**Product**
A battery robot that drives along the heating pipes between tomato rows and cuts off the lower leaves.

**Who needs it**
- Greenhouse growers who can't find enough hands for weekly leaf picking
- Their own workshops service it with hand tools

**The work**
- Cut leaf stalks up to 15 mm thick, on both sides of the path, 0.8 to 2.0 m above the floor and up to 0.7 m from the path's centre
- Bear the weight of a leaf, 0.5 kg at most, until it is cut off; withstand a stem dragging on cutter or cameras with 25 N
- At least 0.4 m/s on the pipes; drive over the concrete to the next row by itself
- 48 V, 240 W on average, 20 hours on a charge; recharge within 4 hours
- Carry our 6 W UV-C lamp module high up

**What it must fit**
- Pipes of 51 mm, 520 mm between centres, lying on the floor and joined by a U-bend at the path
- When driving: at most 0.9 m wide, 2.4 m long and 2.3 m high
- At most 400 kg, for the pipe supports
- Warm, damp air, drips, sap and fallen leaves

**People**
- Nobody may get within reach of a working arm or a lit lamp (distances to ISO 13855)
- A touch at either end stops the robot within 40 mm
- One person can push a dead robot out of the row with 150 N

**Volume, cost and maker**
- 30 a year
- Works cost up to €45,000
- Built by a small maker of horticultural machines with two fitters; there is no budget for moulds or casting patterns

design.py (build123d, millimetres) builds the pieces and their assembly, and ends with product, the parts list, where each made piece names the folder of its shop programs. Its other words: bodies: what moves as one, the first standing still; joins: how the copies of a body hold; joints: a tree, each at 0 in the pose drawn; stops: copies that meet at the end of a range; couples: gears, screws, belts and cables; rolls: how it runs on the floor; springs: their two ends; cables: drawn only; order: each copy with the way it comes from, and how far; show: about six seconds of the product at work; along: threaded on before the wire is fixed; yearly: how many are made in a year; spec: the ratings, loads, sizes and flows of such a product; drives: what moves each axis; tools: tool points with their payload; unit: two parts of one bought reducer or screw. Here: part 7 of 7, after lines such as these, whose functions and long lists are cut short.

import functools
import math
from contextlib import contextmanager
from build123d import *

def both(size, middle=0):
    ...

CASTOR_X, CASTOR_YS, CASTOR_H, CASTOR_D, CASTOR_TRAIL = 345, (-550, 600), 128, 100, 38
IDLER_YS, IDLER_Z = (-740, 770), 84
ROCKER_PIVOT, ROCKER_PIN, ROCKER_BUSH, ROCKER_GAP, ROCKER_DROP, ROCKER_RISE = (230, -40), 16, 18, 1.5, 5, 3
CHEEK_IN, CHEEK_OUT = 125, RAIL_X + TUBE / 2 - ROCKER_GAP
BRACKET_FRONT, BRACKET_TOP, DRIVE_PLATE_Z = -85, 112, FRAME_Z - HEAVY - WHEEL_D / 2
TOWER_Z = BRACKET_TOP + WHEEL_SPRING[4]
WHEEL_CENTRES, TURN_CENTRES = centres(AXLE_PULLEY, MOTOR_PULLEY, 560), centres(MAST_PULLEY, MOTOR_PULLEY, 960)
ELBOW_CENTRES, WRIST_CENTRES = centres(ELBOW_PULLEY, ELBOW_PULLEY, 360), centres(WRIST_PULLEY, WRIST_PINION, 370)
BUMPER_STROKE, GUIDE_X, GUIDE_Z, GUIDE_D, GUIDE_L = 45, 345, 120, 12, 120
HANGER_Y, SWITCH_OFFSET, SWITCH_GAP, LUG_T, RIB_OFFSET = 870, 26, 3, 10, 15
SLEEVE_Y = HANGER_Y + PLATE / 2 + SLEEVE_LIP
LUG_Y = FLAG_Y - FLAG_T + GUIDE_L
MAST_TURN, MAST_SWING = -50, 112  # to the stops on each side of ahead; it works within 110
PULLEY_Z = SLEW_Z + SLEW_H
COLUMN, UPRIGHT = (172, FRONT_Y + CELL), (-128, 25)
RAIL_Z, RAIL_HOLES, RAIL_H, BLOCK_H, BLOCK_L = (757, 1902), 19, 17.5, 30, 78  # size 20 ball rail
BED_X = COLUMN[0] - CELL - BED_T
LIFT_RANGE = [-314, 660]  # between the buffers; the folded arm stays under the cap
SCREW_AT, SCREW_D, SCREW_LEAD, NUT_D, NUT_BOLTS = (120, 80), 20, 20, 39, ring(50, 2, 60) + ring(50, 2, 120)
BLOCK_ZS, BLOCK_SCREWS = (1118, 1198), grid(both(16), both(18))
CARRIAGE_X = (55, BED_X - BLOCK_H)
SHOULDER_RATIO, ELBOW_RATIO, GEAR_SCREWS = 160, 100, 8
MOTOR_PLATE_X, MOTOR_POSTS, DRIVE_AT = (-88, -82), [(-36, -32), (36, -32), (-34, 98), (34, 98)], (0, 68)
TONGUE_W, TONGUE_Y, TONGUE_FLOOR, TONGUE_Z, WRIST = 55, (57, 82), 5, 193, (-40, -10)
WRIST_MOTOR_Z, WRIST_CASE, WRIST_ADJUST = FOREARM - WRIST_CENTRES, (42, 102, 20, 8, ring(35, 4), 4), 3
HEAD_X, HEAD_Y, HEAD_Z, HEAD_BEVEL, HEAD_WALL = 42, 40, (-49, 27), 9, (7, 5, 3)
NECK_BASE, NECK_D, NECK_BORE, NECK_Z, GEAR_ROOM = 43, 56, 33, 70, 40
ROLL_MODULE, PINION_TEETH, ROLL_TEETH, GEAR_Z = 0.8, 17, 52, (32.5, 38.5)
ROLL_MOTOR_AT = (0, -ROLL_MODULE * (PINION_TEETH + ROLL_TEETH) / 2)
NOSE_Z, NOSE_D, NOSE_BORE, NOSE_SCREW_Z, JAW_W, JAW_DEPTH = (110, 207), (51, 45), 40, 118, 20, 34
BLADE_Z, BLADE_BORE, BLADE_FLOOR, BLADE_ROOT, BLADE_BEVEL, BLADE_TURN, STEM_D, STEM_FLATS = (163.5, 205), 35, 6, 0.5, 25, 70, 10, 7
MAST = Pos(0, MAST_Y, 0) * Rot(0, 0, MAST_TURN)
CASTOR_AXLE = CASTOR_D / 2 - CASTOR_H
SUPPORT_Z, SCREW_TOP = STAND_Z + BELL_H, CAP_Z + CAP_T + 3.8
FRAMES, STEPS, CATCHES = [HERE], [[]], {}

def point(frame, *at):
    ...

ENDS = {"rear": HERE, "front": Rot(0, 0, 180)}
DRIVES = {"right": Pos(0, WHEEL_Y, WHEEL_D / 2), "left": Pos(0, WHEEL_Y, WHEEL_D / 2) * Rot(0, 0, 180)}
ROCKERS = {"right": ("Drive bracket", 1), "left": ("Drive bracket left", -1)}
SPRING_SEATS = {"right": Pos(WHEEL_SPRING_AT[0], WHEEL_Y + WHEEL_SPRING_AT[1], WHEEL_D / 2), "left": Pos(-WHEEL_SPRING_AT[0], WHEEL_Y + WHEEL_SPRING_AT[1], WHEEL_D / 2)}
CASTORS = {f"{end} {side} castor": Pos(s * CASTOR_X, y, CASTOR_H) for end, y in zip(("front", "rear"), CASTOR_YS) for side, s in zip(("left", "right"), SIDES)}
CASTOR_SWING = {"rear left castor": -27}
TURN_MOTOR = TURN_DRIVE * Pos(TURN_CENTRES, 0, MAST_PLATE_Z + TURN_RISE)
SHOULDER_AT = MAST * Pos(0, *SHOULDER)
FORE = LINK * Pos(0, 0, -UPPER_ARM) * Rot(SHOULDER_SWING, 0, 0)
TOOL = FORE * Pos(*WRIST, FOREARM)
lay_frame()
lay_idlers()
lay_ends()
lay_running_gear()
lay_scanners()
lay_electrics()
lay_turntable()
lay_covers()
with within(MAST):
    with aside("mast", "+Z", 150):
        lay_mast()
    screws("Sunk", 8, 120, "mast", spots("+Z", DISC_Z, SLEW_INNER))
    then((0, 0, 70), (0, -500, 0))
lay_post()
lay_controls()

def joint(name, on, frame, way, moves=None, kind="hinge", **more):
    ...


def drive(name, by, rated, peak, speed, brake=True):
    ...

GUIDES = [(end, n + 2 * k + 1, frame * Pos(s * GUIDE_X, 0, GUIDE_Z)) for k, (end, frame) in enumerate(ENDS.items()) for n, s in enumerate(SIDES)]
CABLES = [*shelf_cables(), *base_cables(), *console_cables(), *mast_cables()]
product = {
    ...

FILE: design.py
    "joints": [
        joint("mast turn", "base", MAST * Pos(0, 0, PULLEY_Z), "+Z", "mast", range=list(both(MAST_SWING, -MAST_TURN))),
        joint("lift", "mast", MAST * Pos(BED_X - RAIL_H, COLUMN[1], sum(BLOCK_ZS) / 2), "+Z", "carriage", "slide", range=LIFT_RANGE),
        joint("shoulder", "carriage", SHOULDER_AT * Pos(CARRIAGE_X[0], 0), "-X", "upper arm", range=[-45, 135]),
        joint("elbow", "upper arm", FORE, "+X", "forearm", range=[0, 170]),
        joint("wrist yaw", "forearm", TOOL * Pos(0, HEAD_Y + 15), "+Y", "wrist", range=[-120, 120]),
        joint("tool roll", "wrist", TOOL * Pos(0, 0, NECK_Z - 14), "+Z", "nose", range=[-90, 90]),
        joint("cutter", "wrist", TOOL * Pos(0, 0, HEAD_Z[1]), "+Z", "blade", range=[-90, 90 + BLADE_TURN]),
        joint("turn motor", "base", TURN_MOTOR, "+Z"),
        joint("lift screw", "mast", MAST * Pos(*SCREW_AT, SUPPORT_Z), "+Z"),
        joint("shoulder rotor", "carriage", SHOULDER_AT * Pos(CARRIAGE_X[1] + 20, 0), "-X"),
        joint("elbow input", "forearm", FORE * Pos(MOTOR_PLATE_X[1], 0), "+X"),
        joint("elbow rotor", "forearm", FORE * Pos(MOTOR_PLATE_X[1] + 20, 0, ELBOW_CENTRES), "+X"),
        joint("wrist motor", "forearm", FORE * Pos(WRIST[0], TONGUE_Y[0], WRIST_MOTOR_Z), "+Y"),
        joint("roll motor", "wrist", TOOL * Pos(*ROLL_MOTOR_AT, HEAD_Z[1]), "+Z"),
        *[joint(side + " rocker", "base", DRIVES["right"] * Pos(s * CHEEK_IN, *ROCKER_PIVOT), "-X", range=[-ROCKER_DROP, ROCKER_RISE]) for side, (_, s) in ROCKERS.items()],
        *[joint(side + " wheel", side + " rocker", Pos((frame * Pos(CHEEK_OUT, 0)).position), "+X") for side, frame in DRIVES.items()],
        *[joint(side + " wheel motor", side + " rocker", Pos((frame * Pos(CHEEK_IN, WHEEL_CENTRES)).position), "+X") for side, frame in DRIVES.items()],
        *[joint(end + " idler", "base", Pos(0, y, IDLER_Z), "+X") for end, y in zip(("front", "rear"), IDLER_YS)],
        *[joint(name, "base", frame, "+Z") for name, frame in CASTORS.items()],
        *[joint(name + " wheel", name, frame * Rot(0, 0, CASTOR_SWING.get(name, 0)) * Pos(0, -CASTOR_TRAIL, CASTOR_AXLE), "+X") for name, frame in CASTORS.items()],
        *[joint(end + " bumper", "base", frame * Pos(GUIDE_X, HANGER_Y, GUIDE_Z), "-Y", kind="slide", range=[0, BUMPER_STROKE]) for end, frame in ENDS.items()],  # it also skews by up to 4 degrees
    ],
    "stops": [
        *[{"joint": "mast turn", "at": at, "between": [f"Buffer-{3 - k}", f"Stop post-{k}"]} for k, at in enumerate(both(MAST_SWING, -MAST_TURN), 1)],
        *[{"joint": "lift", "at": at, "between": ["Carriage-1", f"Buffer-{2 + k}"]} for k, at in enumerate(LIFT_RANGE, 1)],
        *[{"joint": side + " rocker", "at": ROCKER_RISE, "between": [ROCKERS[side][0] + "-1", f"Frame rail-{3 - k}"]} for k, side in enumerate(DRIVES, 1)],
        *[{"joint": side + " rocker", "at": -ROCKER_DROP, "between": [CATCHES[side], f"Rocker lug-{2 * k - 1}"]} for k, side in enumerate(DRIVES, 1)],
        *[{"joint": end + " bumper", "at": 0, "between": [f"Bumper flag-{n}", f"Guide sleeve-{n}"]} for end, n, _ in GUIDES[::2]],
        *[{"joint": end + " bumper", "at": BUMPER_STROKE, "between": [f"Bumper top-{(n + 1) // 2}", f"Bumper gusset-{n}"]} for end, n, _ in GUIDES[::2]],
    ],
    "springs": [
        *[{"copy": f"Bumper spring-{n}", "from": ["base", point(frame, 0, SLEEVE_Y, 0)], "to": [end + " bumper", point(frame, 0, LUG_Y, 0)]} for end, n, frame in GUIDES],
        *[{"copy": f"Wheel spring-{k}", "from": [side + " rocker", point(seat, 0, 0, BRACKET_TOP)], "to": ["base", point(seat, 0, 0, TOWER_Z)]} for k, (side, seat) in enumerate(SPRING_SEATS.items(), 1)],
    ],
    "couples": [
        {"follows": "turn motor", "drive": "mast turn", "between": ["Motor pulley-3", "Mast pulley-1"], "belt": "Turn belt-1"},
        {"follows": "lift screw", "drive": "lift", "ratio": -360 / SCREW_LEAD, "between": ["Ball screw-1", "Ball nut-1"], "unit": True},
        {"follows": "shoulder rotor", "drive": "shoulder", "ratio": -SHOULDER_RATIO, "between": ["Shoulder wave generator-1", "Shoulder gear output-1"], "unit": True},
        {"follows": "elbow input", "drive": "elbow", "ratio": ELBOW_RATIO, "between": ["Elbow wave generator-1", "Elbow gear output-1"], "unit": True},
        {"follows": "elbow rotor", "drive": "elbow input", "between": ["Elbow pulley-1", "Layshaft pulley-1"], "belt": "Elbow belt-1"},
        {"follows": "wrist motor", "drive": "wrist yaw", "between": ["Wrist pinion-1", "Wrist pulley-1"], "belt": "Wrist belt-1"},
        {"follows": "roll motor", "drive": "tool roll", "ratio": -ROLL_TEETH / PINION_TEETH, "between": ["Roll pinion-1", "Roll gear-1"]},
        *[{"follows": side + " wheel motor", "drive": side + " wheel", "between": [f"Motor pulley-{k}", f"Axle pulley-{k}"], "belt": f"Wheel belt-{k}"} for k, side in enumerate(DRIVES, 1)],
    ],
    "drives": [
        *[drive(side + " wheel", [f"Gear motor-{k}", f"Gear motor shaft-{k}"], 35, 70, 345) for k, side in enumerate(DRIVES, 1)],
        drive("mast turn", ["Gear motor-3", "Gear motor shaft-3"], 63, 125, 90),
        drive("lift", ["Lift motor-1", "Lift motor shaft-1"], 355, 1000, 500),
        drive("shoulder", ["Stator-1", "Rotor magnets-1"], 47, 92, 180),
        drive("elbow", ["Stator-2", "Rotor magnets-2"], 24, 54, 180),
        drive("wrist yaw", ["Wrist motor-1", "Wrist motor shaft-1"], 5, 7.5, 240),
        drive("tool roll", ["Roll motor-1", "Roll motor shaft-1"], 3.5, 5.2, 350, False),
        drive("cutter", ["Cutter motor-1", "Cutter motor shaft-1"], 3, 4.5, 210, False),
    ],
    "tools": [{"on": "Nose-1", "at": point(TOOL, 0, 0, NOSE_Z[1] - JAW_DEPTH + JAW_W / 2), "payload_kg": 0.5}],
    "rolls": {"along": [0, -1, 0], "wheels": [[side + " wheel", f"Tyre-{k}"] for k, side in enumerate(DRIVES, 1)] + [[name + " wheel", f"Castor tread-{k}"] for k, name in enumerate(CASTORS, 1) if name not in CASTOR_SWING]},
    # 48 V, 80 A: battery, main fuse, isolator, two contactors in series, busbar; the black core returns from the busbar. The charging socket joins behind the main fuse, through its own 50 A, on leads of 10 mm2.
    #   The socket's break contact lies in series with the key switch: while the charger is plugged in, no drive has torque and the brakes stay closed.
    #   The precharge relay bridges the second contactor through 22 ohm (2.5 A) for a second before that closes. The chopper on the busbar takes what the motors feed back.
    #   Busbar to four servo drives (15 A, 40 A peak): right wheel, left wheel, lift, mast turn; orange leads carry phases and brake, black ones the encoder.
    #   Busbar through the turntable to the M23 connector at the mast's foot, and from there through the energy chain, in the black arm cable (10 across: 2 x 1.5 for 48 V 16 A, and 0.34 for 24 V 3 A, brake supply,
    #   brake release, torque off and CAN): shoulder drive on the carriage, then by the violet cable (8 across, the same cores with 2 x 1.0) the elbow drive; each feeds its stator, brake and encoder board (5 V, 50 mA).
    #   The wrist drive in the forearm (3 A an axis) is fed from the elbow drive. It runs the wrist motor and its brake, and by the tool cable (7 across: 6 x 0.25 and 12 x 0.08) the roll and cutter motors, and reads their encoders.
    # 24 V, 15 A: converter, fed through its 15 A fuse ahead of the contactors, by 2 x 1.5 to the power board: computer (4 A), its powered ports (2 A), the drives' logic by the busbar (2 A), both fans (1 A; one blows in, one out),
    #   and three branches to the safety controller: itself with scanners, switches, coils and the rescue battery's charger (4 A), its outputs for UV lamp and sounder (1 A), and all brakes (5 A).
    # The computer's ports feed and read both cameras (the tip's lead is blue, and parts at the M12 connector), router and screen; its inputs take throttle, floor sensors, aerial, door buttons and lamps.
    #   Violet leads take CAN and 24 V from drive to drive. The mast lifts off once its two connectors and the plugs of lift motor, mast camera and lamp are pulled.
    # Both emergency stops, key, selector, reset, the four scanners and the four bumper switches go to the safety controller. On a stop its relays take away the brakes' supply, so that they close, and every drive's torque,
    #   drop both contactors and put the UV lamp out. It resets only if both mirror contacts have closed. Over Ethernet the computer reads its state, and asks it for lamp and sounder.
    #   The scanners' fields close all round the robot. Anyone within 2.5 m of the mast's axis (ISO 13855: 830 of reach, 370 for 0.23 s to stop, 1200 for a step, 100 for the scanners' error) stops mast, lift, arm and shear, takes their torque,
    #   closes their brakes and puts the UV lamp out, until the field is clear and Reset is pressed. Anyone within 2 m of a scanner holds the wheels to 0.2 m/s, and within 0.3 m stops them.
    #   When shoulder, elbow or wrist has needed more than its steady torque for half a second, the computer stops the wheels and closes the arm's brakes.
    # 24 V, 5 A, from the rescue battery, also with the main battery flat or isolated: the brake release switch feeds the drives' release inputs by the busbar, past the relays; while it is turned, no drive has torque.
    #   Turned left it stays, and frees the wheels: about 100 N pushes the robot. Held right against its spring it frees mast, lift and arm, which sink slowly on their shorted windings.
    # Every axis has a multi-turn absolute encoder, zeroed once at assembly, so the robot knows its pose, and whether its shear is open, when it is switched on. Shoulder and elbow count their turns on a 3.6 V cell;
    #   their drives read the counter's error line, and ask for a new zero if a cell has failed.
    # Nothing is over 60 V, and the charger stays on the wall: there is no earth. Apart from the battery's circuit, each cable holds all the cores of its load.
    "cables": CABLES,
    "order": STEPS[0],
    "show": [
        {"move": {"roll": 400, "mast turn": -40, "lift": 330, **{name: -turn for name, turn in CASTOR_SWING.items()}}, "seconds": 1.6},
        {"move": {"shoulder": 45, "elbow": 130, "wrist yaw": 25, "tool roll": 60, "cutter": 60}, "seconds": 1.3},
        {"move": {"cutter": 60 + BLADE_TURN}, "seconds": 0.4},
        {"move": {"shoulder": 0, "elbow": 0, "wrist yaw": 0, "tool roll": 0, "cutter": 0}, "seconds": 1},
        {"move": {"mast turn": 140, "lift": -150}, "seconds": 2.1},
        {"move": {"shoulder": 60, "elbow": 140, "wrist yaw": -30, "tool roll": -45, "cutter": -45}, "seconds": 1.2},
        {"move": {"cutter": BLADE_TURN - 45}, "seconds": 0.4},
    ],
    "spec": {"grams": 311000, "volts": 48, "watts": 240, "run_hours": 20, "size": [810, 2078, 2036]},
}
